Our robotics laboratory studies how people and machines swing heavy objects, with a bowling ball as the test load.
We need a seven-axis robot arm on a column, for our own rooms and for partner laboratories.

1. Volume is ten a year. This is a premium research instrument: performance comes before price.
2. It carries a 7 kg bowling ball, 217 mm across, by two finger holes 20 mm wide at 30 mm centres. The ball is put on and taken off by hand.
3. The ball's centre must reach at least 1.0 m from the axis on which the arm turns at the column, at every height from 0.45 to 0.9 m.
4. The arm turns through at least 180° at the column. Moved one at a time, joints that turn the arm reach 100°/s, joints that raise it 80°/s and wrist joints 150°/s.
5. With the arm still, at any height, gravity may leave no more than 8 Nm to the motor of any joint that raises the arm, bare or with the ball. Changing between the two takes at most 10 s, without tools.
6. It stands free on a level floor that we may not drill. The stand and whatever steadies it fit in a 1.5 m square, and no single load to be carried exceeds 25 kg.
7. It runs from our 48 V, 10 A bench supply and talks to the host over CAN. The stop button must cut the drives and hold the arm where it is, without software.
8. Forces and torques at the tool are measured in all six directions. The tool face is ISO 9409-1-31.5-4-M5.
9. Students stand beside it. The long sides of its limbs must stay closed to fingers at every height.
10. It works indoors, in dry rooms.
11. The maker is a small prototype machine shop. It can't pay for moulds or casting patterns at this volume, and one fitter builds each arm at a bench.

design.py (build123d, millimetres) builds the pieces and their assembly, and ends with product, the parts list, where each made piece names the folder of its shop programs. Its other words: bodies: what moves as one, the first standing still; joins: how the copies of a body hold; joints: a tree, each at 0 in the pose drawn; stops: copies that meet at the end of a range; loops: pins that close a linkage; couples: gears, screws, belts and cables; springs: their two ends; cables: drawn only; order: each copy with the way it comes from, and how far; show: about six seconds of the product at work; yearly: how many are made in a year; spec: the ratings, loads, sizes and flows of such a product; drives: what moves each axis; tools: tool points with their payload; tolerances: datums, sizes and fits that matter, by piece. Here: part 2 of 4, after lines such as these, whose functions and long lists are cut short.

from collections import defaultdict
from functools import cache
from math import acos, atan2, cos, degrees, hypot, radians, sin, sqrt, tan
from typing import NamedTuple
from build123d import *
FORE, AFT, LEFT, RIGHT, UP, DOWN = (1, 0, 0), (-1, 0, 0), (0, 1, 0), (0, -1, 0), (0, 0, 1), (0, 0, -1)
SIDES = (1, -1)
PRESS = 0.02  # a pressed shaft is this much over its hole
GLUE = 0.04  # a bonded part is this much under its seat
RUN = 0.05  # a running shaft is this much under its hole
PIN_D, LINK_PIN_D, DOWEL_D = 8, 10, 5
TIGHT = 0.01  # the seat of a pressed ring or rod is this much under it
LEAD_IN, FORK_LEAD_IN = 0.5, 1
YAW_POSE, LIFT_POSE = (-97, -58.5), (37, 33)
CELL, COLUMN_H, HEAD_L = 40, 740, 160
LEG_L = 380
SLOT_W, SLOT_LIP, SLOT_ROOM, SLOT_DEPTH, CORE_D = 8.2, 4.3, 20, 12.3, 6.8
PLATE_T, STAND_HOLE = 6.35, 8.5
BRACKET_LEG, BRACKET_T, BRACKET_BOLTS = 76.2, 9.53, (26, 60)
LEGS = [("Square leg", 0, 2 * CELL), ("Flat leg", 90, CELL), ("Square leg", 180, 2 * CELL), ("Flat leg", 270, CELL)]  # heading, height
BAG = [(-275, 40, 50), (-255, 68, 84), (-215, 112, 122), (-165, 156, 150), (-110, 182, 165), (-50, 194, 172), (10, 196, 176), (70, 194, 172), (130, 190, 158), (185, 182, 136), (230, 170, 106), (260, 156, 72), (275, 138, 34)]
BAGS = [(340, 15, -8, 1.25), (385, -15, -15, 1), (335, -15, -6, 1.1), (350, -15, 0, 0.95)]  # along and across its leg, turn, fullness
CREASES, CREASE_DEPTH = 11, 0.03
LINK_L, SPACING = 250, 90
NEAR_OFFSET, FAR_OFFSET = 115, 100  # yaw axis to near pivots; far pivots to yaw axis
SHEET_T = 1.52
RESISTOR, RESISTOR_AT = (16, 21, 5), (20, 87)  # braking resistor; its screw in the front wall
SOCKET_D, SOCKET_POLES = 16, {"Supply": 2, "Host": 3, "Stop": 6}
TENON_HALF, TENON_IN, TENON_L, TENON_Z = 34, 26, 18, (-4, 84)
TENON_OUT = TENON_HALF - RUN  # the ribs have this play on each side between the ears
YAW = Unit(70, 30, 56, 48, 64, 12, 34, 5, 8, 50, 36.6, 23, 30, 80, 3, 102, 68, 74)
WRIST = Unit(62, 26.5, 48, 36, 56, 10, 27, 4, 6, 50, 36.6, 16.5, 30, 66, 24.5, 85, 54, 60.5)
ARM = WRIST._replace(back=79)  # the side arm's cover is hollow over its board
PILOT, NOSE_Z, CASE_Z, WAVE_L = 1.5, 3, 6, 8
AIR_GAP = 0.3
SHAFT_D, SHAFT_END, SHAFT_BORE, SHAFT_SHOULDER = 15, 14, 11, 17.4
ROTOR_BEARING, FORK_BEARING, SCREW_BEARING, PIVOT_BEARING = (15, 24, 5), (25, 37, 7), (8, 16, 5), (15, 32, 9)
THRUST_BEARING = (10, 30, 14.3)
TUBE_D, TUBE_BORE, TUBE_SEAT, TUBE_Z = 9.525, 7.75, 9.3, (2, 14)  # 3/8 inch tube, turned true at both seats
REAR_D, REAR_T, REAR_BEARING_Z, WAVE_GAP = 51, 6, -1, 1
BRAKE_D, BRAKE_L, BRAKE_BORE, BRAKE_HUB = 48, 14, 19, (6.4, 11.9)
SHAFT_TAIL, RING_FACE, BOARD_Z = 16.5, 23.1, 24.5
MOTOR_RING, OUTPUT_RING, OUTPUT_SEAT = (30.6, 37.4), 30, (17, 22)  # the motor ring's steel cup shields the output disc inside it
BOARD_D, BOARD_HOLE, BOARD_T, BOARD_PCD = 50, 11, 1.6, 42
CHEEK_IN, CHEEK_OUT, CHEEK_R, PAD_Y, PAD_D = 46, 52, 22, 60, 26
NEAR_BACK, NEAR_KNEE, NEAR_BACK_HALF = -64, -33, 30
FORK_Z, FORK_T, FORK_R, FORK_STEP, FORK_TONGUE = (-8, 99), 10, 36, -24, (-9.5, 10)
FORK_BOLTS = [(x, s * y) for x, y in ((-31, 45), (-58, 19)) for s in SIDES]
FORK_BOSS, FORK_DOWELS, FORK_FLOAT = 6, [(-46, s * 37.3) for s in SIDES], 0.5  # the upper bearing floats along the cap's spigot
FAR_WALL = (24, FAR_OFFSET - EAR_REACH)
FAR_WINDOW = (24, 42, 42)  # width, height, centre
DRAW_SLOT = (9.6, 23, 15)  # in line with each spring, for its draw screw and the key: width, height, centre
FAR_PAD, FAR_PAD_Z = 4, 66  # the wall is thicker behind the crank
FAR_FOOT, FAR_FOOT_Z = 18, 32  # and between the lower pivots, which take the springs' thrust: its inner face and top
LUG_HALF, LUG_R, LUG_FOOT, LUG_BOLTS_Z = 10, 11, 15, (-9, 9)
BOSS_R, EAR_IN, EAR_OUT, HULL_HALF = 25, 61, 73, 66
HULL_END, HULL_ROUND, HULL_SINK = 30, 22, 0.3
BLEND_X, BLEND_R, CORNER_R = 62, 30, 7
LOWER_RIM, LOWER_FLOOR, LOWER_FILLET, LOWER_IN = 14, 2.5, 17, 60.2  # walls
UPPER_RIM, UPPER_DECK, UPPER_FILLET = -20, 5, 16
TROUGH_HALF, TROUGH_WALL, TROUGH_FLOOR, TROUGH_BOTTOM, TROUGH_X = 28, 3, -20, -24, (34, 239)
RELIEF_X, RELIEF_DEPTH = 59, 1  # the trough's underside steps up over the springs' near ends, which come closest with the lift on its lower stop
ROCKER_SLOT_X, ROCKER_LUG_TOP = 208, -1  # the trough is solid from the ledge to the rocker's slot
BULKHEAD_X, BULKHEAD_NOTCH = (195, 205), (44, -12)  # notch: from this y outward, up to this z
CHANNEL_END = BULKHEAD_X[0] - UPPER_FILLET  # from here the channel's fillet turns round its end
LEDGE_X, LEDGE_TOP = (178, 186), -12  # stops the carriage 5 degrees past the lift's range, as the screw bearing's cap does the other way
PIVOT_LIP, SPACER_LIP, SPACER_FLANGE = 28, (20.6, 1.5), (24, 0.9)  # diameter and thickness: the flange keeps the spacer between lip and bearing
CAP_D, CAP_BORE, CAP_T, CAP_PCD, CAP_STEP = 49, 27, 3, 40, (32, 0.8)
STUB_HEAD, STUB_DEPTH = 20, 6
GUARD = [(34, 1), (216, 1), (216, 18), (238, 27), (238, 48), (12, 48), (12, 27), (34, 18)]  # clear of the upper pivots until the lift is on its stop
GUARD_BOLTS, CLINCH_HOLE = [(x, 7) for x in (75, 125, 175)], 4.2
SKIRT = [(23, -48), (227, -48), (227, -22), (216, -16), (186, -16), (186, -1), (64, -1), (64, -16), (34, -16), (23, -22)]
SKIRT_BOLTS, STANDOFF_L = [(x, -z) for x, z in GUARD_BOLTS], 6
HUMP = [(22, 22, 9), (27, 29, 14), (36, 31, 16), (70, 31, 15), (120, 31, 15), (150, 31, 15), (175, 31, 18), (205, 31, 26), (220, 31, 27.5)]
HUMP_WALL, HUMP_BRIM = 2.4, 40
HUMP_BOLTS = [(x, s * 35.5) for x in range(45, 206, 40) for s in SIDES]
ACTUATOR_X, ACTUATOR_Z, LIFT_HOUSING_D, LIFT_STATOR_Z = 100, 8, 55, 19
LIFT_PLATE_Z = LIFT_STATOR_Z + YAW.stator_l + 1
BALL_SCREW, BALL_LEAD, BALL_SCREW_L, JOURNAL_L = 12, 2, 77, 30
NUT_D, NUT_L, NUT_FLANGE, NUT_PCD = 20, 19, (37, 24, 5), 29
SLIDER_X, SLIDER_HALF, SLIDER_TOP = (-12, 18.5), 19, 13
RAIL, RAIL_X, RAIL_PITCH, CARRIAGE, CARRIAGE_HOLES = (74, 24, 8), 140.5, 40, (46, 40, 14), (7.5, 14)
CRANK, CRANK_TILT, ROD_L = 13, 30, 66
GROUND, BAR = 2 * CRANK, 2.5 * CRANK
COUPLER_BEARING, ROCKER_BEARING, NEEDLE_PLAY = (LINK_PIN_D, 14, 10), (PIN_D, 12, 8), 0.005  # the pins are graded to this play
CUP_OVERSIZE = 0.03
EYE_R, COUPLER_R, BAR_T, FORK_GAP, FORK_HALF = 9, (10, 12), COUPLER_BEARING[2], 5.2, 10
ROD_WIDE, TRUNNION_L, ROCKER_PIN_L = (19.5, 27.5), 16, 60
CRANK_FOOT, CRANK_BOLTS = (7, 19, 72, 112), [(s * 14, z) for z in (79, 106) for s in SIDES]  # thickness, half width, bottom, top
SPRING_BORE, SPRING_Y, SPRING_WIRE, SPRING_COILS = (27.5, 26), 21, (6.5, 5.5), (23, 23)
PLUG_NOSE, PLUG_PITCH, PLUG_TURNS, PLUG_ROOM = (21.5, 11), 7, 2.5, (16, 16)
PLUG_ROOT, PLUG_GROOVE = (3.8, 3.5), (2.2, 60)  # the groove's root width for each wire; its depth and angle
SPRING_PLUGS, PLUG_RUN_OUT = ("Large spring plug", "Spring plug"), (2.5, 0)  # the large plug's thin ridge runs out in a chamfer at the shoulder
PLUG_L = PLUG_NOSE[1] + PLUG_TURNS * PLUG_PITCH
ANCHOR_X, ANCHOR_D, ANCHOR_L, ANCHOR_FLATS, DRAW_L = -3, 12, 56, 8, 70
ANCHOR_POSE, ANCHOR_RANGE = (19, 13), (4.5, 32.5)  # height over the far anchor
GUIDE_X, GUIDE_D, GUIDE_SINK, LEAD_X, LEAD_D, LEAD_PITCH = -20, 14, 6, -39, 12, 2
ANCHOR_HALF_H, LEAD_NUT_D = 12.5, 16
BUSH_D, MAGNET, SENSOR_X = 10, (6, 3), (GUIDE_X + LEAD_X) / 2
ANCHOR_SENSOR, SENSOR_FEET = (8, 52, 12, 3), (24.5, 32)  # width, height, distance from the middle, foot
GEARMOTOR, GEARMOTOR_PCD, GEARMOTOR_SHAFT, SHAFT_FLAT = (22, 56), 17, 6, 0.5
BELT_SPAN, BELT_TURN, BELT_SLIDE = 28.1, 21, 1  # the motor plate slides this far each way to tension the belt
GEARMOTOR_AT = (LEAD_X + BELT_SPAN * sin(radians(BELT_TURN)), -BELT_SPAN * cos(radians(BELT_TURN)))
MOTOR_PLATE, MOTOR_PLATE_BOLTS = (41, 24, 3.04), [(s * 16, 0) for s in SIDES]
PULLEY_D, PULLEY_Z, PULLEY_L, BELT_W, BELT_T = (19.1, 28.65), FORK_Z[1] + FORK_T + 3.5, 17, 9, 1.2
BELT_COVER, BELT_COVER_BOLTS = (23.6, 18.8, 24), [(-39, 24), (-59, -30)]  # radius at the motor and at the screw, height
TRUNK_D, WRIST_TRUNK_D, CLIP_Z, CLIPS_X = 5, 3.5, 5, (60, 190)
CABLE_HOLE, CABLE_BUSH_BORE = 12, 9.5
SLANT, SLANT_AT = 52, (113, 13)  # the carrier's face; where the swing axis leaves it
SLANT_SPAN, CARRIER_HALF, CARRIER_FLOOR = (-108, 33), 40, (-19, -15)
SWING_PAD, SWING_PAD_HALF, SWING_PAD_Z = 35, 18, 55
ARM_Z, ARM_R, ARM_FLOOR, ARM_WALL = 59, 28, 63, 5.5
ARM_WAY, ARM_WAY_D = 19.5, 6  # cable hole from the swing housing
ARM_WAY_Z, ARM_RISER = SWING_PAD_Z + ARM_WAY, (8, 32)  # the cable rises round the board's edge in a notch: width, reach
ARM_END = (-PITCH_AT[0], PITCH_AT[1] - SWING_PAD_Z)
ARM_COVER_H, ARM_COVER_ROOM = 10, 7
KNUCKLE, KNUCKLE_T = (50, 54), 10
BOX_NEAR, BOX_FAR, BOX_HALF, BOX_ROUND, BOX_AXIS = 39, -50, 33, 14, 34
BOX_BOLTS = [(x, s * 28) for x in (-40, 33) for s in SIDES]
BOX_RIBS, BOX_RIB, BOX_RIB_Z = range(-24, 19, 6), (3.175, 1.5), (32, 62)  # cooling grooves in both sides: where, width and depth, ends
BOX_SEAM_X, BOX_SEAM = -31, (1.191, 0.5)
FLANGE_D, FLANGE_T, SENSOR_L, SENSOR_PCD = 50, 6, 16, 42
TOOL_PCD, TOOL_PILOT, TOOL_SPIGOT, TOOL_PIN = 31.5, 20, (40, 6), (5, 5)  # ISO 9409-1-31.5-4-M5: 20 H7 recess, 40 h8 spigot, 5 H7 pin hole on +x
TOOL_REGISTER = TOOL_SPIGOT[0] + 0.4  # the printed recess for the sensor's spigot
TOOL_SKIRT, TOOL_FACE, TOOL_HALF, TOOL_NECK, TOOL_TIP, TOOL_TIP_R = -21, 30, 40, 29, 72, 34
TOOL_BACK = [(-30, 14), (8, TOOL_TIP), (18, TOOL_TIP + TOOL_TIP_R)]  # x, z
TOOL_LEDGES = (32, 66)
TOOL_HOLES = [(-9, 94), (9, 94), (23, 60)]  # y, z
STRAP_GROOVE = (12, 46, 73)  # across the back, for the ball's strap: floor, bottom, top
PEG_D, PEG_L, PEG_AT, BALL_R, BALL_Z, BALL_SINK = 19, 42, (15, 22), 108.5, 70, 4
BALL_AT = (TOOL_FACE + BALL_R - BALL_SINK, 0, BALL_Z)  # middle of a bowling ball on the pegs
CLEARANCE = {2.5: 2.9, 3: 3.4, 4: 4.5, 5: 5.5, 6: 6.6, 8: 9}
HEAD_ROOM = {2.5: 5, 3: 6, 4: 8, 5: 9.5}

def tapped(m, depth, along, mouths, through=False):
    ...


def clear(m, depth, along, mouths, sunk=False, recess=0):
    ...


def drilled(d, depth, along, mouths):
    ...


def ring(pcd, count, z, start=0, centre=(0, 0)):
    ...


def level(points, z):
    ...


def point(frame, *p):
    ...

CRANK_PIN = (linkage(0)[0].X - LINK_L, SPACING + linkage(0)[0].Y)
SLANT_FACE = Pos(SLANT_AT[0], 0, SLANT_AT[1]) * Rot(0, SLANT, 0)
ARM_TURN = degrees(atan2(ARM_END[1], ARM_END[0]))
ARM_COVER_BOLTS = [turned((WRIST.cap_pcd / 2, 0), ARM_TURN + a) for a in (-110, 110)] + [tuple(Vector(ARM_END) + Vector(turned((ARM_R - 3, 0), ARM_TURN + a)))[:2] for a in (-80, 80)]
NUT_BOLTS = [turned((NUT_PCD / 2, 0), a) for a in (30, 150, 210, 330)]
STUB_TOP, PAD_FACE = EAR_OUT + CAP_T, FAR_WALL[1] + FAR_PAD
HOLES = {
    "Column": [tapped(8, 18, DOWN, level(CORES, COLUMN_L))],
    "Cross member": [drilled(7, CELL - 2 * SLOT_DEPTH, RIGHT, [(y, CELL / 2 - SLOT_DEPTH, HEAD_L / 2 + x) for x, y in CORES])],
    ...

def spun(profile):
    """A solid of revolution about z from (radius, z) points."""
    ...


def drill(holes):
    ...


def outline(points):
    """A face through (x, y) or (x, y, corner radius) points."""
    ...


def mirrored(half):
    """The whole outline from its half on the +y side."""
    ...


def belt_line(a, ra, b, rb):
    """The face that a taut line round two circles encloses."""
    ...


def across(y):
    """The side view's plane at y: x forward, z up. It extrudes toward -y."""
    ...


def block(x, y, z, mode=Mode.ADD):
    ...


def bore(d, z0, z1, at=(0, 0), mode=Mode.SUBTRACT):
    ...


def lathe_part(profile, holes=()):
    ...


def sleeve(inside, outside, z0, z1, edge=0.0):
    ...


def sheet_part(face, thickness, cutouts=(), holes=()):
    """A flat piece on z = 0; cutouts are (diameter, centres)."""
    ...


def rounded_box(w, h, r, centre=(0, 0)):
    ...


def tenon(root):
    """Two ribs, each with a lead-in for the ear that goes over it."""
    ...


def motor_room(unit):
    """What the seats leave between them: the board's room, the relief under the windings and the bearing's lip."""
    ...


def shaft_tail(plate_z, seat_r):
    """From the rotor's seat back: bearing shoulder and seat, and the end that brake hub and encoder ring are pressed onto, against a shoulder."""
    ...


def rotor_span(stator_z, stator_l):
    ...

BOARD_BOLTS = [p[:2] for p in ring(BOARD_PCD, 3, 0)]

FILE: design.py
# ---- Side links and forks
def pivot_pads():
    r, high = PAD_D / 2, PAD_Y - CHEEK_OUT
    pad = spun([(0, 0), (r, 0), (r, high - FORK_LEAD_IN), (r - FORK_LEAD_IN, high), (0, high)])
    add([Plane((0, s * CHEEK_OUT, z), z_dir=(0, s, 0)) * pad for s in SIDES for z in (0, SPACING)])


def make_near_side_link():
    (knee_x, knee_y), (back_x, back_y) = FORK_BOLTS[0], FORK_BOLTS[2]
    inside = [(CHEEK_R, CHEEK_IN), (knee_x + 18, CHEEK_IN, 8.5), (knee_x + 5, knee_y - FORK_BOSS), (knee_x - 5, knee_y - FORK_BOSS, 8.5), (back_x + FORK_BOSS, back_y + 9, 8.5)]
    with BuildPart() as part:
        with BuildSketch(Plane.XY.offset(-CHEEK_R)):
            add(outline(mirrored([(CHEEK_R, CHEEK_OUT), (NEAR_KNEE, CHEEK_OUT, 10), (NEAR_BACK, NEAR_BACK_HALF, 10)])))
            add(outline(mirrored(inside)), mode=Mode.SUBTRACT)
        extrude(amount=SPACING + 2 * CHEEK_R)
        with BuildSketch(across(PAD_Y)) as side:
            add(outline([(NEAR_BACK, FORK_Z[0]), (0, FORK_Z[0]), (0, FORK_Z[1]), (NEAR_BACK, FORK_Z[1])]))
            with Locations((0, SPACING / 2)):
                SlotCenterToCenter(SPACING, 2 * CHEEK_R, rotation=90)
            fillet([v for v in side.vertices() if v.X > NEAR_KNEE and min(abs(v.Y - z) for z in FORK_Z) < 0.01], 3.5)
        extrude(side.sketch, 2 * PAD_Y, mode=Mode.INTERSECT)
        extrude(Plane.YZ.offset(NEAR_BACK) * rounded_box(24, 76, 8.5, (0, SPACING / 2)), 2 * FORK_BOSS, mode=Mode.SUBTRACT)
        pivot_pads()
        drill(HOLES["Near side link"])
    return part.part


def make_far_side_link():
    width, height, centre = FAR_WINDOW
    with BuildPart() as part:
        for wall, top in ((FAR_WALL[0], SPACING + CHEEK_R), (FAR_FOOT, FAR_FOOT_Z)):
            with BuildSketch(Plane.XY.offset(-CHEEK_R)):
                add(outline(mirrored([(-CHEEK_R, CHEEK_OUT), (FAR_WALL[1], CHEEK_OUT, 8), (FAR_WALL[1], 0)])))
                add(outline(mirrored([(-CHEEK_R, CHEEK_IN), (wall, CHEEK_IN, 8.5), (wall, 0)])), mode=Mode.SUBTRACT)
            extrude(amount=top + CHEEK_R)
        extrude(across(PAD_Y) * outline([(FAR_WALL[1], -CHEEK_R), (FAR_WALL[1], SPACING + CHEEK_R), (-CHEEK_R, SPACING + CHEEK_R, CHEEK_R), (-CHEEK_R, -CHEEK_R, CHEEK_R)]), 2 * PAD_Y, mode=Mode.INTERSECT)
        with BuildSketch(Plane.YZ.offset(FAR_WALL[1])):
            add(outline([(-TENON_OUT, SPACING / 2), (TENON_OUT, SPACING / 2), (TENON_OUT, SPACING + CHEEK_R), (-TENON_OUT, SPACING + CHEEK_R)]))
            add(rounded_box(2 * TENON_IN, 2 * FAR_PAD_Z, 8.5), mode=Mode.SUBTRACT)
        extrude(amount=FAR_PAD)
        tenon(FAR_WALL[1])
        with BuildSketch(Plane.YZ.offset(FAR_FOOT)):
            add(rounded_box(width, height, 8.5, (0, centre)))
            with Locations([(s * SPRING_Y, DRAW_SLOT[2]) for s in SIDES]):
                SlotOverall(DRAW_SLOT[1], DRAW_SLOT[0], rotation=90)
        extrude(amount=FAR_WALL[1] - FAR_FOOT, mode=Mode.SUBTRACT)
        pivot_pads()
        drill(HOLES["Far side link"])
    return part.part


def fork_plan(shelf=False):
    """shelf: the tongue is widened on one side, for the adjuster's motor."""
    tongue, half = FORK_TONGUE
    nose, flank = [(tongue, half, 4), (FORK_STEP, half, 5)], [(FORK_STEP, CHEEK_OUT), (NEAR_KNEE, CHEEK_OUT, 10), (NEAR_BACK + 8, FORK_R, 10), (-NEAR_OFFSET, FORK_R)]
    right = [(tongue, 30, 6), (FORK_STEP, CHEEK_IN - 2, 5)] if shelf else nose
    with BuildSketch() as plan:
        add(outline(nose + flank + [(x, -y, *r) for x, y, *r in (right + flank)[::-1]]))
        with Locations((-NEAR_OFFSET, 0)):
            Circle(FORK_R)
    return plan.sketch


def make_lower_fork():
    with BuildPart() as part:
        extrude(fork_plan(), -FORK_T)
        drill(HOLES["Lower fork"])
    return part.part


def make_upper_fork():
    with BuildPart() as part:
        extrude(fork_plan(shelf=True), FORK_T)
        bore(GEARMOTOR[0] + 2 * BELT_SLIDE, 0, FORK_T, GEARMOTOR_AT)
        bore(FORK_BEARING[1] - 4, 0, FORK_T, (-NEAR_OFFSET, 0))
        drill(HOLES["Upper fork"])
    return part.part


# ---- Links
def hull_round(side, up):
    """What the rounding takes off one long edge of a link; it sweeps outward before each boss."""
    y, centre = side * HULL_HALF, up * (BOSS_R + HULL_SINK - HULL_ROUND)
    a, b = Vector(BLEND_X, y, centre), Vector(LINK_L - BLEND_X, y, centre)
    at = lambda out, rise: a + Vector(0, side * out, up * rise)
    bulge = HULL_ROUND * (1 - sqrt(0.5))
    section = Face(Wire([Edge.make_three_point_arc(at(0, 0), at(-bulge, HULL_ROUND - bulge), at(-HULL_ROUND, HULL_ROUND)),
                         *Wire.make_polygon([at(-HULL_ROUND, HULL_ROUND), at(-HULL_ROUND, HULL_ROUND + 2), at(12, HULL_ROUND + 2), at(12, -2 * BOSS_R), at(0, -2 * BOSS_R), at(0, 0)], close=False).edges()]))
    pivot = lambda p: Axis(p + Vector(0, side * BLEND_R, 0), UP)
    return [Solid.extrude(section, b - a), Solid.revolve(section, 80, pivot(a) if side < 0 else pivot(a).reverse()),
            Solid.revolve(section.moved(Pos(b - a)), 80, pivot(b) if side > 0 else pivot(b).reverse())]


def link_hull(rim, up):
    """The outside of a link: rounded toward up (1 or -1), with its open rim at z = rim, and an ear at each corner."""
    with BuildSketch(across(EAR_OUT)) as side:
        add(outline([(0, rim), (LINK_L, rim), (LINK_L, up * BOSS_R), (0, up * BOSS_R)]))
        with Locations((0, 0), (LINK_L, 0)):
            Circle(BOSS_R)
        fillet([v for v in side.vertices() if abs(v.Y - rim) < 0.01], 10)
    extrude(side.sketch, 2 * EAR_OUT)
    for s in SIDES:
        add(hull_round(s, up), mode=Mode.SUBTRACT)
    for x in (0, LINK_L):
        extrude(rounded_box(4 * HULL_END, 2 * EAR_IN, CORNER_R, (x + (HULL_END if x else -HULL_END), 0)), BOSS_R + 1, both=True, mode=Mode.SUBTRACT)
        step_y = EAR_IN + SPACER_LIP[1]
        add(across(0).move(Pos(x, 0, 0)) * spun(mirrored([(SPACER_LIP[0] / 2, step_y), (PIVOT_LIP / 2, step_y), (PIVOT_LIP / 2, EAR_OUT), (0, EAR_OUT)])), mode=Mode.SUBTRACT)


def make_lower_link():
    floor = LOWER_FLOOR - BOSS_R
    with BuildPart() as part:
        link_hull(LOWER_RIM, -1)
        extrude(Plane.YZ * outline([(-LOWER_IN, BOSS_R), (-LOWER_IN, floor, LOWER_FILLET), (LOWER_IN, floor, LOWER_FILLET), (LOWER_IN, BOSS_R)]), LINK_L, mode=Mode.SUBTRACT)
        drill(HOLES["Lower link"])
    return part.part


def side_channel():
    """The room between the trough and the left side wall: the long channel, the notch under the bulkhead, and the pocket behind it."""
    deck, inner, (notch_y, notch_z) = BOSS_R - UPPER_DECK, TROUGH_HALF + TROUGH_WALL, BULKHEAD_NOTCH
    edge, shoulder = EAR_IN - UPPER_FILLET, deck - UPPER_FILLET
    with BuildPart() as room:
        extrude(Plane.YZ * outline([(inner, -BOSS_R), (EAR_IN, -BOSS_R), (EAR_IN, deck, UPPER_FILLET), (inner, deck)]), CHANNEL_END)
        bore(2 * UPPER_FILLET, -BOSS_R, shoulder, (CHANNEL_END, edge), Mode.ADD)
        with Locations((CHANNEL_END, edge, shoulder)):
            Sphere(UPPER_FILLET, arc_size1=0, rotation=(0, 0, 180), align=(Align.CENTER, Align.CENTER, Align.MIN))
        block((0, LINK_L), (0, inner), (-BOSS_R, BOSS_R), Mode.SUBTRACT)
        with BuildSketch(Plane.XY.offset(deck)):
            with Locations((CHANNEL_END, (inner + edge) / 2)):
                SlotOverall(2 * UPPER_FILLET, edge - inner)
        extrude(amount=-BOSS_R - deck)
        block((CHANNEL_END, LINK_L), (notch_y, EAR_IN), (-BOSS_R, notch_z))
        extrude(Plane.XY.offset(shoulder) * rounded_box(2 * (LINK_L - BULKHEAD_X[1]), EAR_IN - inner, CORNER_R, (LINK_L, (inner + EAR_IN) / 2)), -BOSS_R - shoulder)
    return room.part


def make_upper_link():
    deck, outer, channel = BOSS_R - UPPER_DECK, TROUGH_HALF + TROUGH_WALL, side_channel()
    with BuildPart() as part:
        link_hull(UPPER_RIM, 1)
        block((0, TROUGH_X[0]), (-outer, outer), (-BOSS_R, deck), Mode.SUBTRACT)
        block((TROUGH_X[0], TROUGH_X[1]), (-outer, outer), (TROUGH_BOTTOM, ROCKER_LUG_TOP))
        block((TROUGH_X[0], RELIEF_X), (-outer, outer), (TROUGH_BOTTOM, TROUGH_BOTTOM + RELIEF_DEPTH), Mode.SUBTRACT)
        block((CHANNEL_END, LINK_L - HULL_END), (-BULKHEAD_NOTCH[0], BULKHEAD_NOTCH[0]), (TROUGH_BOTTOM, UPPER_RIM))
        add([channel, channel.mirror(Plane.XZ)], mode=Mode.SUBTRACT)
        for floor, end in zip((TROUGH_FLOOR, LEDGE_TOP), LEDGE_X):
            extrude(Plane.XY.offset(floor) * rounded_box(2 * end, 2 * TROUGH_HALF, CORNER_R), 2 * BOSS_R, mode=Mode.SUBTRACT)
        extrude(rounded_box(2 * (LINK_L - ROCKER_SLOT_X), 2 * FORK_HALF + 0.4, CORNER_R, (LINK_L, 0)), BOSS_R, both=True, mode=Mode.SUBTRACT)
        block((0, LINK_L), (-TROUGH_HALF, TROUGH_HALF), (ROCKER_LUG_TOP, BOSS_R), Mode.SUBTRACT)
        drill(HOLES["Upper link"])
    return part.part


def make_spring_guard():
    return sheet_part(outline([(*p, 4) for p in GUARD]), SHEET_T, [(CLINCH_HOLE, GUARD_BOLTS)])


def make_link_skirt():
    return sheet_part(outline([(*p, 3) for p in SKIRT]), SHEET_T, [(CLINCH_HOLE, SKIRT_BOLTS)])


def arch(sections, wall=0.0):
    return [Plane.YZ.offset(x) * Face(Wire([Edge.make_ellipse(half - wall, height - wall, start_angle=0, end_angle=180), Edge.make_line((wall - half, 0), (half - wall, 0))])) for x, half, height in sections]


def make_hump_cover():
    room = [(HUMP[0][0] + HUMP_WALL, *HUMP[0][1:]), *HUMP[1:-1], (HUMP[-1][0] + 1, *HUMP[-1][1:])]
    with BuildPart() as part:
        loft(arch(HUMP))
        extrude(rounded_box(LINK_L - 2 * HULL_END - 12, 2 * HUMP_BRIM, 6, (LINK_L / 2, 0)), HUMP_WALL)
        loft([Pos(0, 0, -0.01) * face for face in arch(room, HUMP_WALL)], mode=Mode.SUBTRACT)
        drill([clear(3, HUMP_WALL, DOWN, level(HUMP_BOLTS, HUMP_WALL))])
    return part.part


def stub_profile():
    """Its screw clamps the bearing's inner ring and the spacer onto the side link's pad."""
    journal, head, foot = (PIVOT_BEARING[0] - PRESS) / 2, STUB_HEAD / 2, PAD_Y - STUB_DEPTH
    return [(CLEARANCE[5] / 2, foot), (journal - LEAD_IN, foot), (journal, foot + LEAD_IN), (journal, EAR_OUT), (head, EAR_OUT),
            (head, STUB_TOP - LEAD_IN), (head - LEAD_IN, STUB_TOP), (4.5, STUB_TOP), (4.5, STUB_TOP - 5), (CLEARANCE[5] / 2, STUB_TOP - 5)]


def pivot_spacer_profile():
    """It has a little play toward the pad, which the stub's screw takes up to preload the pair of bearings."""
    hole, r, foot, top = PIVOT_BEARING[0] / 2 + RUN, STUB_HEAD / 2, PAD_Y + RUN, EAR_OUT - PIVOT_BEARING[2]
    flange = EAR_IN + SPACER_LIP[1] + 0.3
    return [(hole, foot), (r - LEAD_IN, foot), (r, foot + LEAD_IN), (r, flange), (SPACER_FLANGE[0] / 2, flange), (SPACER_FLANGE[0] / 2, flange + SPACER_FLANGE[1]), (r, flange + SPACER_FLANGE[1]), (r, top),
            (hole + LEAD_IN, top), (hole, top - LEAD_IN)]


def make_pivot_spacer():
    return lathe_part(pivot_spacer_profile())


def make_pivot_stub():
    return lathe_part(stub_profile())


def pivot_cap_profile():
    return [(CAP_BORE / 2, 0), (CAP_D / 2, 0), (CAP_D / 2, CAP_T - LEAD_IN), (CAP_D / 2 - LEAD_IN, CAP_T), (CAP_STEP[0] / 2, CAP_T), (CAP_STEP[0] / 2, CAP_T - CAP_STEP[1]),
            (CAP_BORE / 2 + LEAD_IN, CAP_T - CAP_STEP[1]), (CAP_BORE / 2, CAP_T - CAP_STEP[1] - LEAD_IN)]


def make_pivot_cap():
    return lathe_part(pivot_cap_profile(), HOLES["Pivot cap"])


# ---- Lift actuator and linkage
def make_lift_housing():
    r, sole = LIFT_HOUSING_D / 2, TROUGH_FLOOR - ACTUATOR_Z
    with BuildPart() as part:
        with BuildSketch():
            Circle(r)
            add(outline(mirrored([(0, r), (sole, r, 1)])))
        extrude(amount=LIFT_PLATE_Z + REAR_T)
        bore(YAW.stator_d - 4, LIFT_STATOR_Z - 2, LIFT_STATOR_Z)
        bore(THRUST_BEARING[1] - 5, 0, LIFT_STATOR_Z)
        drill(HOLES["Lift housing"])
    return part.part


def lift_shaft_profile():
    seat_r, rotor, front, journal = (YAW.rotor_bore - GLUE) / 2, rotor_span(LIFT_STATOR_Z, YAW.stator_l)[0], THRUST_BEARING[2], (THRUST_BEARING[0] + GLUE) / 2
    web = (JOURNAL_L + 1, JOURNAL_L + 7)
    return [(journal + LEAD_IN, front), (7.5, front), (7.5, rotor - 2), (seat_r + 1, rotor - 2), (seat_r + 1, rotor), (seat_r, rotor), *shaft_tail(LIFT_PLATE_Z, seat_r),
            (SHAFT_BORE / 2, web[1]), (CLEARANCE[5] / 2, web[1]), (CLEARANCE[5] / 2, web[0]), (journal, web[0]), (journal, front + LEAD_IN)]


def make_lift_shaft():
    return lathe_part(lift_shaft_profile())


def make_lift_slider():
    with BuildPart() as part:
        block(SLIDER_X, (-SLIDER_HALF, SLIDER_HALF), (TROUGH_FLOOR + CARRIAGE[2] - ACTUATOR_Z, SLIDER_TOP))
        drill(HOLES["Lift slider"])
    return part.part


def bar_side(length, half, r=EYE_R):
    extrude(across(half) * belt_line((0, 0), r, (length, 0), r), 2 * half)


def clevis_slot(x0, x1):
    extrude(rounded_box(abs(x1 - x0), 2 * FORK_GAP, 2.5, ((x0 + x1) / 2, 0)), 2 * SPACING, both=True, mode=Mode.SUBTRACT)


def make_push_rod():
    inner, outer = ROD_WIDE
    with BuildPart() as part:
        bar_side(ROD_L, outer)
        with BuildSketch() as plan:
            add(outline(mirrored([(-EYE_R, outer), (28, outer, 12), (ROD_L - 8, FORK_HALF, 8), (ROD_L + EYE_R, FORK_HALF)])))
            add(outline(mirrored([(-EYE_R, inner), (24.5, inner, 8), (ROD_L - 15, 5.5, 5)])), mode=Mode.SUBTRACT)
        extrude(plan.sketch, EYE_R + 1, both=True, mode=Mode.INTERSECT)
        clevis_slot(ROD_L - COUPLER_R[0] - 2, ROD_L + 2 * EYE_R)
        drill(HOLES["Push rod"])
    return part.part


def make_coupler():
    with BuildPart() as part:
        with BuildSketch():
            for end in (0, 2 * BAR):
                add(belt_line((BAR, 0), COUPLER_R[1], (end, 0), COUPLER_R[0]))
        extrude(amount=BAR_T)
        drill(HOLES["Coupler"])
    return part.part


def make_rocker():
    with BuildPart() as part:
        bar_side(BAR, FORK_HALF)
        clevis_slot(13, BAR + 2 * EYE_R)
        drill(HOLES["Rocker"])
    return part.part


def make_crank():
    thick, half, bottom, top = CRANK_FOOT
    x, z = CRANK_PIN
    with BuildPart() as part:
        with BuildSketch(across(FORK_HALF)):
            with Locations(CRANK_PIN):
                Circle(EYE_R)
            add(outline([(x, z - EYE_R), (FAR_WALL[0], z - EYE_R), (FAR_WALL[0], z + EYE_R), (x, z + EYE_R)]))
        extrude(amount=2 * FORK_HALF)
        block((FAR_WALL[0] - thick, FAR_WALL[0]), (-half, half), (bottom, top))
        extrude(Plane.YZ * rounded_box(2 * FORK_GAP, 2 * (COUPLER_R[0] + 3), 4, (0, z)), x + COUPLER_R[0] + 0.5, mode=Mode.SUBTRACT)
        drill(HOLES["Crank"])
    return part.part


# ---- Springs and adjusters
SPRING_START = ANCHOR_FLATS / 2 + PLUG_NOSE[1]  # from a crosshead's axis to the coil


def anchor_span(lift, height):
    return hypot(LINK_L * cos(radians(lift)) - ANCHOR_X, LINK_L * sin(radians(lift)) - height)


def spring_length(n):
    return anchor_span(LIFT_POSE[n], ANCHOR_POSE[n]) - 2 * SPRING_START


def spring_outer(n):
    return SPRING_BORE[n] + 2 * SPRING_WIRE[n]


def spring_free(n):
    """Close-wound body, and the turns that lie in the two plugs."""
    return SPRING_COILS[n] * SPRING_WIRE[n] + 2 * PLUG_TURNS * PLUG_PITCH


def make_first_spring():
    return lathe_part(sleeve(SPRING_BORE[0], spring_outer(0), 0, spring_length(0)))


def make_second_spring():
    return lathe_part(sleeve(SPRING_BORE[1], spring_outer(1), 0, spring_length(1)))


def spring_plug_profile(n):
    (nose_d, nose_l), (room_d, room_z), crest = PLUG_NOSE, PLUG_ROOM, SPRING_BORE[n] / 2 + PLUG_GROOVE[0]
    shoulder = [(crest - PLUG_RUN_OUT[n], nose_l), (crest, nose_l + PLUG_RUN_OUT[n])] if PLUG_RUN_OUT[n] else [(crest, nose_l)]
    return [(0, 0), (nose_d / 2, 0), (nose_d / 2, nose_l), *shoulder, (crest, PLUG_L - 1), (crest - 1, PLUG_L), (room_d / 2, PLUG_L), (room_d / 2, room_z), (0, room_z)]


def spring_plug(n):
    tip, (depth, angle), root = PLUG_ROOT[n], PLUG_GROOVE, SPRING_BORE[n] / 2
    flank = tip / 2 + (depth + 0.3) * tan(radians(angle / 2))
    section = Face(Wire.make_polygon([(root, 0, -tip / 2), (root + depth + 0.3, 0, -flank), (root + depth + 0.3, 0, flank), (root, 0, tip / 2)]))
    turn = Solid.sweep(section, Wire([Edge.make_helix(PLUG_PITCH, PLUG_PITCH, root)]), is_frenet=True)
    with BuildPart() as part:
        add(lathe_part(spring_plug_profile(n), HOLES[SPRING_PLUGS[n]]))
        for k in range(5):
            add(Pos(0, 0, PLUG_L - k * PLUG_PITCH + PLUG_PITCH / 4) * turn, mode=Mode.SUBTRACT)
    return part.part


def make_large_spring_plug():
    return spring_plug(0)


def make_spring_plug():
    return spring_plug(1)


def anchor_pin_profile():
    return sleeve(0, ANCHOR_D, -ANCHOR_L / 2, ANCHOR_L / 2, LEAD_IN)


def make_anchor_pin():
    """A crosshead: it turns in a bush at its middle, and each end has two flats, for a plug and its screw."""
    with BuildPart() as part:
        add(lathe_part(anchor_pin_profile()))
        for s in SIDES:
            for t in SIDES:
                block(sorted((s * ANCHOR_FLATS / 2, s * ANCHOR_D)), (-ANCHOR_D, ANCHOR_D), sorted((t * (LUG_HALF + 0.1), t * ANCHOR_L)), Mode.SUBTRACT)
        drill(HOLES["Anchor pin"])
    return part.part


def make_anchor_lug():
    with BuildPart() as part:
        with BuildSketch(across(LUG_HALF)):
            Circle(LUG_R)
            add(outline(mirrored([(0, LUG_R), (8, LUG_FOOT, 5), (FAR_FOOT, LUG_FOOT)])))
        extrude(amount=2 * LUG_HALF)
        drill(HOLES["Anchor lug"])
    return part.part

def make_anchor_slider():
    nose, tail = ANCHOR_X + LUG_R, LEAD_X - LEAD_NUT_D / 2 - 2.5
    with BuildPart() as part:
        extrude(across(LUG_HALF) * outline(mirrored([(tail, ANCHOR_HALF_H), (nose, ANCHOR_HALF_H, 8)])), 2 * LUG_HALF)
        add(Solid.make_cylinder(MAGNET[0] / 2 + RUN, MAGNET[1], across(LUG_HALF).move(Pos(SENSOR_X, 0, 0))), mode=Mode.SUBTRACT)
        drill(HOLES["Anchor slider"])
    return part.part


STOP_Z = ANCHOR_RANGE[1] + ANCHOR_HALF_H
STOP_D, STOP_WALL = 17.2, 1.5


def make_stop_sleeve():
    return lathe_part(sleeve(STOP_D - 2 * STOP_WALL, STOP_D, 0, FORK_Z[1] - STOP_Z))


def make_motor_plate():
    with BuildPart() as part:
        with BuildSketch():
            SlotOverall(*MOTOR_PLATE[:2])
            Circle(GEARMOTOR_SHAFT / 2 + 0.5, mode=Mode.SUBTRACT)
            with Locations(MOTOR_PLATE_BOLTS):
                SlotCenterToCenter(2 * BELT_SLIDE, CLEARANCE[3], rotation=90, mode=Mode.SUBTRACT)
        extrude(amount=MOTOR_PLATE[2])
        drill(HOLES["Motor plate"])
    return part.part


def make_belt_cover():
    at_motor, at_screw, height = BELT_COVER
    plan = lambda inset: belt_line(GEARMOTOR_AT, at_motor - inset, (LEAD_X, 0), at_screw - inset)
    with BuildPart() as part:
        extrude(plan(0), height)
        chamfer(part.edges().group_by(Axis.Z)[-1], 2)
        for at in BELT_COVER_BOLTS:
            extrude(belt_line(at, 5, (LEAD_X, GEARMOTOR_AT[1] / 2), 8), HUMP_WALL)
        extrude(plan(1.8), height - HUMP_WALL, mode=Mode.SUBTRACT)
        drill([clear(3, HUMP_WALL, DOWN, level(BELT_COVER_BOLTS, HUMP_WALL))])
    return part.part


# ---- Wrist
def make_wrist_carrier():
    top, tip = (point(SLANT_FACE, x, 0, -PLATE_T)[::2] for x in SLANT_SPAN)
    root, floor = FAR_WALL[1], CARRIER_FLOOR[0]
    with BuildPart() as part:
        extrude(across(CARRIER_HALF) * outline([(root, floor), (tip[0], floor), tip, top, (root, top[1])]), 2 * CARRIER_HALF)
        extrude(Plane.YZ * rounded_box(2 * TENON_HALF, 200, 8.5, (0, CARRIER_FLOOR[1] + 100)), 2 * SLANT_AT[0], mode=Mode.SUBTRACT)
        mouth = rounded_box(2 * (TENON_HALF + FORK_LEAD_IN), 200 + 2 * FORK_LEAD_IN, 8.5 + FORK_LEAD_IN, (0, CARRIER_FLOOR[1] + 100))
        extrude(Plane.YZ.offset(root) * mouth, FORK_LEAD_IN, taper=45, mode=Mode.SUBTRACT)
        drill(HOLES["Wrist carrier"])
    return part.part


def make_carrier_plate():
    with BuildPart() as part:
        extrude(rounded_box(SLANT_SPAN[1] - SLANT_SPAN[0], 2 * CARRIER_HALF, 3, (sum(SLANT_SPAN) / 2, 0)), -PLATE_T)
        drill(HOLES["Carrier plate"])
    return part.part


def make_swing_housing():
    with BuildPart() as part:
        with BuildSketch(Plane.XY.offset(WRIST.front)):
            Circle(WRIST.outer_d / 2)
            add(outline([(-SWING_PAD_HALF - 9, 18.5), (SWING_PAD_HALF + 9, 18.5), (SWING_PAD_HALF, SWING_PAD), (-SWING_PAD_HALF, SWING_PAD)]))
        extrude(amount=WRIST.back - WRIST.front)
        motor_room(WRIST)
        with BuildSketch(Plane.XY.offset(WRIST.back)):
            with Locations((0, ARM_RISER[1] / 2)):
                SlotOverall(ARM_RISER[1], ARM_RISER[0], rotation=90)
        extrude(amount=ARM_WAY_Z - ARM_WAY_D / 2 - 1 - WRIST.back, mode=Mode.SUBTRACT)
        drill(HOLES["Swing housing"])
    return part.part


def swing_cap_profile():
    r = WRIST.outer_d / 2
    return [(0, 0), (r, 0), (r, 2 - LEAD_IN), (r - LEAD_IN, 2), (r - 6, 2), (r - 8, 3), (0, 3)]


def make_swing_cap():
    return lathe_part(swing_cap_profile(), HOLES["Swing cap"])


def arm_plan(inset=0.0):
    return belt_line((0, 0), WRIST.outer_d / 2 - inset, ARM_END, ARM_R - inset)


def make_side_arm():
    with BuildPart() as part:
        extrude(Plane.XY.offset(ARM_Z) * arm_plan(), ARM.back - ARM_Z)
        bore(WRIST.outer_d, WRIST.front, ARM_Z, mode=Mode.ADD)
        extrude(Plane.XY.offset(ARM_FLOOR) * arm_plan(ARM_WALL), ARM.back - ARM_FLOOR, mode=Mode.SUBTRACT)
        motor_room(ARM)
        drill(HOLES["Side arm"])
    return part.part


def make_arm_cover():
    with BuildPart() as part:
        extrude(arm_plan(), 2)
        loft([Plane.XY.offset(2) * arm_plan(ARM_WALL), Plane.XY.offset(ARM_COVER_H) * arm_plan(10)])
        loft([arm_plan(ARM_WALL + 0.5), Plane.XY.offset(ARM_COVER_ROOM) * arm_plan(10)], mode=Mode.SUBTRACT)
        with BuildSketch(Plane.XY.offset(ARM_COVER_H).rotated((0, 0, ARM_TURN))):
            with Locations([(hypot(*ARM_END) / 2, y) for y in (-7, 7)]):
                SlotCenterToCenter(hypot(*ARM_END), 6)
        extrude(amount=-1.2, mode=Mode.SUBTRACT)
        drill([clear(2.5, 2, DOWN, level(ARM_COVER_BOLTS, 2))])
    return part.part


def make_knuckle():
    with BuildPart() as part:
        extrude(Plane.XY.offset(PILOT) * rounded_box(KNUCKLE[0], KNUCKLE[1] - 2 * RUN, 3), -KNUCKLE_T)
        chamfer(part.edges().group_by(Axis.Z)[0], FORK_LEAD_IN)
        drill(HOLES["Knuckle"])
    return part.part


def box_plan():
    return outline(mirrored([(BOX_NEAR, BOX_HALF), (BOX_FAR, BOX_HALF, BOX_ROUND)]))


BOX_GROOVES = [(BOX_RIB, BOX_RIBS, BOX_RIB_Z), (BOX_SEAM, [BOX_SEAM_X], (NOSE_Z - 1, WRIST.back + 1))]


def make_wrist_box():
    tip, gap = BOX_NEAR + KNUCKLE_T, KNUCKLE[1] / 2
    ear = [(BOX_NEAR, BOX_HALF), (BOX_NEAR, gap), (tip - LEAD_IN, gap), (tip, gap + LEAD_IN), (tip, BOX_HALF)]
    with BuildPart() as part:
        extrude(Plane.XY.offset(NOSE_Z) * box_plan(), WRIST.back - NOSE_Z)
        for s in SIDES:
            extrude(Plane.XY.offset(BOX_AXIS - KNUCKLE[0] / 2) * outline([(x, s * y) for x, y in ear]), KNUCKLE[0])
            for (width, depth), places, (low, high) in BOX_GROOVES:
                with BuildSketch(across(s * BOX_HALF)):
                    with Locations([(x, (low + high) / 2) for x in places]):
                        SlotCenterToCenter(high - low, width, rotation=90)
                extrude(amount=s * depth, mode=Mode.SUBTRACT)
        extrude(Plane.XY.offset(NOSE_Z) * rounded_box(14, 40, 6.5, (BOX_FAR + 10, 0)), WRIST.back, mode=Mode.SUBTRACT)  # air shaft
        extrude(Plane.YZ.offset(BOX_NEAR) * rounded_box(12, WRIST.back - BOX_AXIS + 16, 5.5, (0, (WRIST.back + BOX_AXIS) / 2)), -7, mode=Mode.SUBTRACT)  # cable way
        block((0, BOX_NEAR), (-6, 6), (WRIST.back - 8, WRIST.back), Mode.SUBTRACT)
        with BuildSketch(Plane.YZ.offset(BOX_FAR)):
            with Locations((0, (NOSE_Z + WRIST.back) / 2)), GridLocations(1, 8, 1, 7):
                SlotOverall(26, 3.6)
        extrude(amount=6, mode=Mode.SUBTRACT)
        motor_room(WRIST)
        drill(HOLES["Wrist box"])
    return part.part


def make_box_cover():
    return sheet_part(box_plan(), SHEET_T, [(CLEARANCE[2.5], BOX_BOLTS)])


def sensor_flange_profile():
    r, pilot = FLANGE_D / 2, WRIST.out_d / 2
    return [(CABLE_HOLE / 2, -FLANGE_T), (r - LEAD_IN, -FLANGE_T), (r, LEAD_IN - FLANGE_T), (r, PILOT), (pilot + LEAD_IN, PILOT), (pilot, PILOT - LEAD_IN), (pilot, 0), (CABLE_HOLE / 2, 0)]


def make_sensor_flange():
    return lathe_part(sensor_flange_profile(), HOLES["Sensor flange"])


TOOL_BOLTS = clear(5, TOOL_TIP + TOOL_TIP_R, DOWN, ring(TOOL_PCD, 4, TOOL_TIP + TOOL_TIP_R, 45), recess=TOOL_TIP + TOOL_TIP_R - 10)


def make_ball_holder():
    back, end = TOOL_BACK[0][0], TOOL_TIP + TOOL_TIP_R
    with BuildPart() as part:
        with BuildSketch(Plane.YZ.offset(back)):
            add(outline([(s * y, z) for s, way_round in ((1, 1), (-1, -1)) for y, z in [(TOOL_NECK, TOOL_SKIRT), (TOOL_HALF, 0), (TOOL_HALF, PEG_AT[1]), (TOOL_TIP_R, TOOL_TIP)][::way_round]]))
            with Locations((0, TOOL_TIP)):
                Circle(TOOL_TIP_R)
        extrude(amount=TOOL_FACE - back)
        extrude(across(TOOL_HALF) * outline([*TOOL_BACK, (back, end)]), 2 * TOOL_HALF, mode=Mode.SUBTRACT)
        with Locations(BALL_AT):
            Sphere(BALL_R, rotation=(0, 0, 90), mode=Mode.SUBTRACT)  # seat for the ball
        for s in SIDES:
            add(Plane.YZ.offset(TOOL_FACE) * Pos(s * PEG_AT[0], PEG_AT[1]) * spun([(0, 0), (PEG_D / 2, 0), (PEG_D / 2, PEG_L - 3), (PEG_D / 2 - 3, PEG_L), (0, PEG_L)]))
        room, register, deep = FLANGE_D / 2 + 1, TOOL_REGISTER / 2, 1 - TOOL_SPIGOT[1]  # clear of the sensor's fixed half, and located on its spigot
        add(spun([(0, TOOL_SKIRT), (room, TOOL_SKIRT), (room, deep), (register + 1, deep), (register, deep + 1), (register, 0), (0, 0)]), mode=Mode.SUBTRACT)
        for x, y, _ in TOOL_BOLTS.mouths:  # a ledge where each screw's recess leaves the back
            block((back, x), (y - HEAD_ROOM[5] / 2, y + HEAD_ROOM[5] / 2), (TOOL_LEDGES[x > 0], end), Mode.SUBTRACT)
        block((back, STRAP_GROOVE[0]), (-TOOL_HALF, TOOL_HALF), STRAP_GROOVE[1:], Mode.SUBTRACT)
        drill([TOOL_BOLTS, *HOLES["Ball holder"], drilled(7, TOOL_FACE - back, AFT, [(TOOL_FACE, y, z) for y, z in TOOL_HOLES])])
    return part.part


# ---- Bought parts
SCREWS = {"Cap": "ISO4762", "Button": "ISO7380", "Sunk": "ISO10642", "Set": "ISO4026"}
CAP_HEAD, BUTTON_HEAD = {2.5: 4.5, 3: 5.5, 4: 7, 5: 8.5, 8: 13}, {2.5: 4.7, 3: 5.7, 4: 7.6, 5: 9.5, 8: 14}


@cache
def make_screw(kind, m, length):
    r = m / 2
    head = {"Cap": lambda d: [(r, 0), (d, 0), (d, 0.9 * m), (0.9 * d, m), (0, m)],
            "Button": lambda d: [(r, 0), (d, 0), (d, 0.08 * m), (0.85 * d, 0.3 * m), (0.42 * d, 0.55 * m), (0, 0.55 * m)],
            "Sunk": lambda d: [(r, -0.62 * m), (1.12 * m, 0), (0, 0)],
            "Set": lambda d: [(r, 0), (0, 0)]}[kind]((BUTTON_HEAD if kind == "Button" else CAP_HEAD)[m] / 2)
    with BuildPart() as part:
        add(spun([(0, -length), (0.38 * m, -length), (r, 0.12 * m - length), *head]))
        with BuildSketch(Plane.XY.offset(head[-1][1])):
            RegularPolygon({"Cap": 0.4, "Set": 0.25}.get(kind, 0.31) * m, 6, major_radius=False)
        extrude(amount=-0.45 * m, mode=Mode.SUBTRACT)
    return part.part


def make_round(inside, outside, z0, z1, edge=0.0):
    return lathe_part(sleeve(inside, outside, z0, z1, edge))


def make_bearing_ring(size, outer):
    bore_d, outside, width = size
    race = bore_d + 0.32 * (outside - bore_d)
    return make_round(race + PRESS, outside, 0, width, 0.3) if outer else make_round(bore_d, race, 0, width, 0.3)


def make_thrust_washer(outer):
    """Half of a thrust ball bearing: the housing washer on z = 0, the shaft washer above it."""
    inside, outside, height = SCREW_BEARING
    return make_round(inside + 0.2, outside, 0, height / 2 - 0.01, 0.3) if outer else make_round(inside, outside - 0.2, height / 2, height, 0.3)


def make_clinch_nut():
    return lathe_part([(1.5, 0.1), (CLINCH_HOLE / 2 + PRESS, 0.1), (CLINCH_HOLE / 2 + PRESS, SHEET_T), (3.2, SHEET_T), (3.2, SHEET_T + 2), (1.5, SHEET_T + 2)])


def make_standoff():
    r = CLINCH_HOLE / 2
    return lathe_part([(1.5, 0), (r + PRESS, 0), (r + PRESS, SHEET_T), (r, SHEET_T + 0.3), (r, STANDOFF_L), (1.5, STANDOFF_L)])


def make_wave_spring():
    """Three waves and a gap; drawn a little higher than its room."""
    thick, rise = 0.25, WAVE_GAP + 0.2 - 0.25
    at = lambda angle: Rot(0, 0, angle) * Pos(0, 0, rise * (1 - cos(radians(3 * angle))) / 2 - 0.1) * Face(Wire.make_polygon([(9.8, 0, 0), (11.85, 0, 0), (11.85, 0, thick), (9.8, 0, thick)]))
    with BuildPart() as part:
        loft([at(angle) for angle in range(20, 341, 10)])
    return part.part


def make_slot_nut():
    with BuildPart() as part:
        extrude(Plane.YZ * outline([(-3.9, -2.5), (-3.9, -SLOT_LIP), (-6.5, -SLOT_LIP), (-6.5, -10), (6.5, -10), (6.5, -SLOT_LIP), (3.9, -SLOT_LIP), (3.9, -2.5)]), 11, both=True)
        bore(8, -10, 0)
    return part.part


def bag_section(along, half, height):
    """A creased oval across a bag; its lower part is pressed flat on its tray."""
    swell = lambda t: 1 + CREASE_DEPTH * sin(CREASES * t + along / 45) * (0.6 + 0.4 * cos(3 * t - along / 70))
    turns = [radians(k * 7.5 - 90) for k in range(48)]
    return Face(Wire([Edge.make_spline([Vector(along, half * cos(t) * swell(t), height * (0.36 + 0.64 * sin(t) * swell(t))) for t in turns], periodic=True)]))


def make_sandbag(n):
    along, aside, turn, fullness = BAGS[n]
    high, far = LEGS[n][2], 2 * LEG_L
    with BuildPart() as part:
        loft([Pos(along, aside) * Rot(0, 0, turn) * bag_section(x, half, height * fullness) for x, half, height in BAG])
        extrude(outline(mirrored([(CELL + 20, CELL + 19), (far, far - 1)])), far, mode=Mode.INTERSECT)  # between its neighbours
        block((0, CELL + LEG_L + 1), (-CELL - 1, CELL + 1), (0, high), Mode.SUBTRACT)  # it drapes over its leg and bracket
        block((0, CELL + BRACKET_LEG + 1), (-CELL - 1, CELL + 1), (high, high + BRACKET_T + 5), Mode.SUBTRACT)
    return part.part


def make_cable_plug():
    r = SOCKET_D / 2
    return lathe_part([(r - 1, 4), (r + 1.5, 4), (r + 1.5, 14), (r - 0.5, 15), (r - 0.5, 28), (5, 34), (0, 34), (0, SHEET_T + 10), (r - 1, SHEET_T + 10)])


def make_grommet(hole, inside, length=4):
    return lathe_part([(inside / 2, -length), (hole / 2 - 0.3, -length), (hole / 2 + 0.1, 1 - length), (hole / 2 + 0.1, 0), (hole / 2 + 1.5, 0), (hole / 2 + 1.5, 1), (inside / 2 + 0.5, 1.5), (inside / 2, 1)])


def make_cable_bush(length):
    return make_round(CABLE_BUSH_BORE, CABLE_HOLE + 0.1, 0, length, 0.3)


def make_cable_clip():
    with BuildPart() as part:
        block((-8, 8), (-8, 8), (0, 1.5))
        extrude(Plane.YZ * outline([(-5.5, 0), (5.5, 0), (5.5, 2 * CLIP_Z, 4.5), (-5.5, 2 * CLIP_Z, 4.5)]), 3, both=True)
        drill([drilled(TRUNK_D + 0.2, 6, FORE, [(-3, 0, CLIP_Z)])])
    return part.part


def make_reducer_case(unit):
    r = unit.out_d / 2 + RUN
    shape = [(r, NOSE_Z), (unit.nose_d / 2, NOSE_Z), (unit.nose_d / 2, CASE_Z), (unit.gear_d / 2 - PRESS, CASE_Z), (unit.gear_d / 2 - PRESS, unit.gear_l - 0.4), (unit.gear_d / 2 - 0.4, unit.gear_l),
             (r, unit.gear_l), (r, 12), (r + 2, 10), (r, 8)]
    return lathe_part(shape, [reducer_bolts(unit)])


def reducer_bolts(unit):
    return clear(3, unit.gear_l - CASE_Z, UP, ring(unit.case_pcd, unit.case_count, CASE_Z, 180 / unit.case_count))


def output_bolts(unit):
    return tapped(unit.out_m, 9, UP, ring(unit.out_pcd, unit.out_count, 0, 180 / unit.out_count))


def make_reducer_output(unit):
    r, tube, (foot, sunk) = unit.out_d / 2, TUBE_SEAT / 2, TUBE_Z
    shape = [(TUBE_BORE / 2, 0), (r - 0.4, 0), (r - PRESS, 0.4), (r - PRESS, NOSE_Z), (r, NOSE_Z), (r, 8), (r + 2, 10), (r, 12), (r, unit.gear_l - 1), (r - 0.8, unit.gear_l - 1), (r - 0.8, sunk),
             (tube, sunk), (tube, foot), (TUBE_BORE / 2, foot)]
    return lathe_part(shape, [output_bolts(unit)])


def make_wave_generator(unit):
    return make_round(SHAFT_END, unit.out_d - 1.6 - 2 * RUN, unit.gear_l - 1 - WAVE_L, unit.gear_l - 1, 0.3)


def make_stator(unit):
    return make_round(unit.stator_bore, unit.stator_d - GLUE, 0, unit.stator_l, 1)


def make_rotor(unit):
    return make_round(unit.rotor_bore, unit.stator_bore - 2 * AIR_GAP, *rotor_span(0, unit.stator_l), 0.3)


def make_brake_body():
    r, hole, foot, top = BRAKE_D / 2, BRAKE_BORE / 2, REAR_T, REAR_T + BRAKE_L
    return lathe_part([(hole, foot), (r - 1, foot), (r, foot + 1), (r, top), (hole, top), (hole, foot + 3.6), (18.5, foot + 3.6), (18.5, foot + 1.5), (hole, foot + 1.5)], [drilled(2.7, BRAKE_L, UP, level(BOARD_BOLTS, foot))])


def make_brake_disc():
    hole, r, (foot, top) = SHAFT_END / 2, BRAKE_BORE / 2 - 0.5, BRAKE_HUB
    return lathe_part([(hole, foot), (r, foot), (r, REAR_T + 1.55), (18, REAR_T + 1.55), (18, REAR_T + 3.55), (r, REAR_T + 3.55), (r, top), (hole, top)])


def make_motor_ring():
    """A cup that reaches up through the brake and carries the magnet on its rim."""
    hole, r, floor, (inside, outside) = SHAFT_END / 2, BRAKE_BORE / 2 - 0.5, REAR_T + BRAKE_L + 0.4, MOTOR_RING
    return lathe_part([(hole, BRAKE_HUB[1]), (r, BRAKE_HUB[1]), (r, floor), (outside / 2, floor), (outside / 2, RING_FACE), (inside / 2, RING_FACE), (inside / 2, floor + 0.8), (hole, floor + 0.8)])


def make_output_ring():
    """Its hub stops on the tube's end, and its collar keeps the cable off the board's edge."""
    (foot, lip), hub, collar, back, top = OUTPUT_SEAT, 6.4, BOARD_HOLE / 2 - 0.4, RING_FACE - 1.5, BOARD_Z + BOARD_T + 0.3
    return lathe_part([(TUBE_SEAT / 2, foot), (hub, foot), (hub, back), (OUTPUT_RING / 2, back), (OUTPUT_RING / 2, RING_FACE), (collar, RING_FACE), (collar, top),
                       (TUBE_BORE / 2 + 0.6, top), (TUBE_BORE / 2, top - 0.6), (TUBE_BORE / 2, lip), (TUBE_SEAT / 2, lip)])


def make_spacer(m, length, stud):
    with BuildPart() as part:
        with BuildSketch():
            RegularPolygon(0.9 * m, 6, major_radius=False, rotation=30)
        extrude(amount=length)
        bore(m, -stud, 0, mode=Mode.ADD)
        bore(m, length - 5.5, length)
    return part.part


def make_ball_screw():
    journal, r = (THRUST_BEARING[0] - PRESS / 2) / 2, BALL_SCREW / 2
    return lathe_part([(0, -BALL_SCREW_L), (r - 1, -BALL_SCREW_L), (r, 1 - BALL_SCREW_L), (r, -3), (7.5, -3), (7.5, 0), (journal, 0), (journal, JOURNAL_L), (2.5, JOURNAL_L), (2.5, JOURNAL_L - 12), (0, JOURNAL_L - 12)])


NUT_HOLES = clear(3, NUT_FLANGE[2], AFT, [(SLIDER_X[1] + NUT_FLANGE[2], y, z) for y, z in NUT_BOLTS])


def make_ball_nut():
    face = Plane.YZ.offset(SLIDER_X[1])
    with BuildPart() as part:
        with BuildSketch(face):
            Circle(NUT_FLANGE[0] / 2)
            Rectangle(NUT_FLANGE[0], NUT_FLANGE[1], mode=Mode.INTERSECT)
        extrude(amount=NUT_FLANGE[2])
        add(face * Solid.make_cylinder((NUT_D - GLUE) / 2, NUT_L, Plane((0, 0, -NUT_L))))
        drill([NUT_HOLES, drilled(BALL_SCREW + RUN, NUT_L + NUT_FLANGE[2], AFT, [(SLIDER_X[1] + NUT_FLANGE[2], 0, 0)])])
    return part.part


def rail_section(play=0.0):
    half, high = RAIL[1] / 2 + play, RAIL[2] + play
    side = [(half, 0), (half, 4.5 + play), (half - 1, 5.5), (half, 6.5 - play), (half, high)]
    return Plane.YZ * outline(side + [(-y, z) for y, z in side[::-1]])


RAIL_BOLTS = tapped(4, 7, UP, [(s * RAIL_PITCH / 2, 0, 0) for s in SIDES], True)
CARRIAGE_BOLTS = tapped(3, 4.5, DOWN, [(s * CARRIAGE_HOLES[0], t * CARRIAGE_HOLES[1], CARRIAGE[2]) for s in SIDES for t in SIDES], True)


def make_rail():
    with BuildPart() as part:
        extrude(rail_section(), RAIL[0] / 2, both=True)
        drill([RAIL_BOLTS])
    return part.part


def make_carriage():
    with BuildPart() as part:
        block((-CARRIAGE[0] / 2, CARRIAGE[0] / 2), (-CARRIAGE[1] / 2, CARRIAGE[1] / 2), (3.4, CARRIAGE[2]))
        extrude(rail_section(0.03), CARRIAGE[0], both=True, mode=Mode.SUBTRACT)
        drill([CARRIAGE_BOLTS])
    return part.part


def make_bush(length, inside=PIN_D):
    return make_round(inside + RUN, inside + 2, 0, length)


def make_needle_bearing(size):
    """A drawn cup is oversize until it is pressed in."""
    return make_round(size[0] + NEEDLE_PLAY, size[1] + CUP_OVERSIZE, 0, size[2], 0.3)


def make_dowel(d, length):
    return make_round(0, d, 0, length, min(d / 10, 0.5))


ANCHOR_SENSOR_BOLTS = clear(3, ANCHOR_SENSOR[3], DOWN, [(SENSOR_X, y, ANCHOR_SENSOR[3]) for y in SENSOR_FEET])


def make_anchor_sensor():
    width, height, near, foot = ANCHOR_SENSOR
    with BuildPart() as part:
        extrude(Plane.YZ.offset(SENSOR_X) * outline([(near, 0), (SENSOR_FEET[1] + 4, 0), (SENSOR_FEET[1] + 4, foot), (near + width, foot), (near + width, height), (near, height)]), width / 2, both=True)
        drill([ANCHOR_SENSOR_BOLTS])
    return part.part


RESISTOR_BOLT = clear(3, RESISTOR[2], DOWN, [(0, 0, RESISTOR[2])])


def make_resistor():
    width, height, thick = RESISTOR
    with BuildPart() as part:
        block((-width / 2, width / 2), (6 - height, 6), (0, thick))
        drill([RESISTOR_BOLT])
    return part.part


def make_angle_head():
    with BuildPart() as part:
        block((15, 26), (PAD_Y - 2.5, EAR_IN), (-5, 5))
    return part.part


def shaft_flat(d, z0, z1):
    block((d / 2 - SHAFT_FLAT, d), (-d, d), (z0, z1), Mode.SUBTRACT)


def make_lead_screw():
    end, shoulder, r, top = (SCREW_BEARING[0] + TIGHT / 2) / 2, 5.2, LEAD_D / 2, PULLEY_Z + PULLEY_L
    low, high = FORK_Z
    with BuildPart() as part:
        add(spun([(0, low - FORK_T), (end, low - FORK_T), (end, low), (shoulder, low), (r, low + 2), (r, high - 2), (shoulder, high), (end, high), (end, top), (0, top)]))
        shaft_flat(SCREW_BEARING[0], PULLEY_Z, top)
    return part.part


def make_lead_nut():
    r = (LEAD_NUT_D - GLUE) / 2
    return lathe_part([(LEAD_D / 2, -ANCHOR_HALF_H), (r, -ANCHOR_HALF_H), (r, ANCHOR_HALF_H), (LUG_HALF, ANCHOR_HALF_H), (LUG_HALF, ANCHOR_HALF_H + 3), (LEAD_D / 2, ANCHOR_HALF_H + 3)])


GEARMOTOR_BOLTS = tapped(3, 5, DOWN, ring(GEARMOTOR_PCD, 2, 0, 90), True)


def make_gearmotor_case():
    r = GEARMOTOR[0] / 2 - PRESS
    return lathe_part([(0, -GEARMOTOR[1]), (r, -GEARMOTOR[1]), (r, -0.4), (r - 0.4, 0), (GEARMOTOR_SHAFT / 2 + RUN / 2, 0), (GEARMOTOR_SHAFT / 2 + RUN / 2, -8), (0, -8)], [GEARMOTOR_BOLTS])


def make_gearmotor_shaft():
    foot = PULLEY_Z - FORK_Z[1] - FORK_T
    with BuildPart() as part:
        bore(GEARMOTOR_SHAFT, -8, foot + PULLEY_L, mode=Mode.ADD)
        shaft_flat(GEARMOTOR_SHAFT, foot, foot + PULLEY_L)
    return part.part


PULLEY_BORE, GRUB_Z = (GEARMOTOR_SHAFT, SCREW_BEARING[0]), PULLEY_L - 2.7


def pulley_grub(n):
    """The set screw's hole through pulley n's hub, onto the shaft's flat: 0 on the gearmotor, 1 on the lead screw."""
    return tapped(3, 5 + SHAFT_FLAT, AFT, [(PULLEY_BORE[n] / 2 + 5, 0, GRUB_Z)], True)


def make_pulley(n):
    r, hole, hub = PULLEY_D[n] / 2, PULLEY_BORE[n] / 2, PULLEY_BORE[n] / 2 + 5
    with BuildPart() as part:
        add(spun([(0, 0), (r + 1.5, 0), (r + 1.5, 1), (r, 1), (r, BELT_W + 2), (r + 1.5, BELT_W + 2), (r + 1.5, BELT_W + 3), (hub, BELT_W + 3), (hub, PULLEY_L), (0, PULLEY_L)]))
        with BuildSketch():
            Circle(hole + 0.01)
            with Locations((2 * hole - SHAFT_FLAT + 0.01, 0)):
                Rectangle(2 * hole, 2 * hole, mode=Mode.SUBTRACT)
        extrude(amount=PULLEY_L, mode=Mode.SUBTRACT)
        drill([pulley_grub(n)._replace(depth=6.1)])
    return part.part
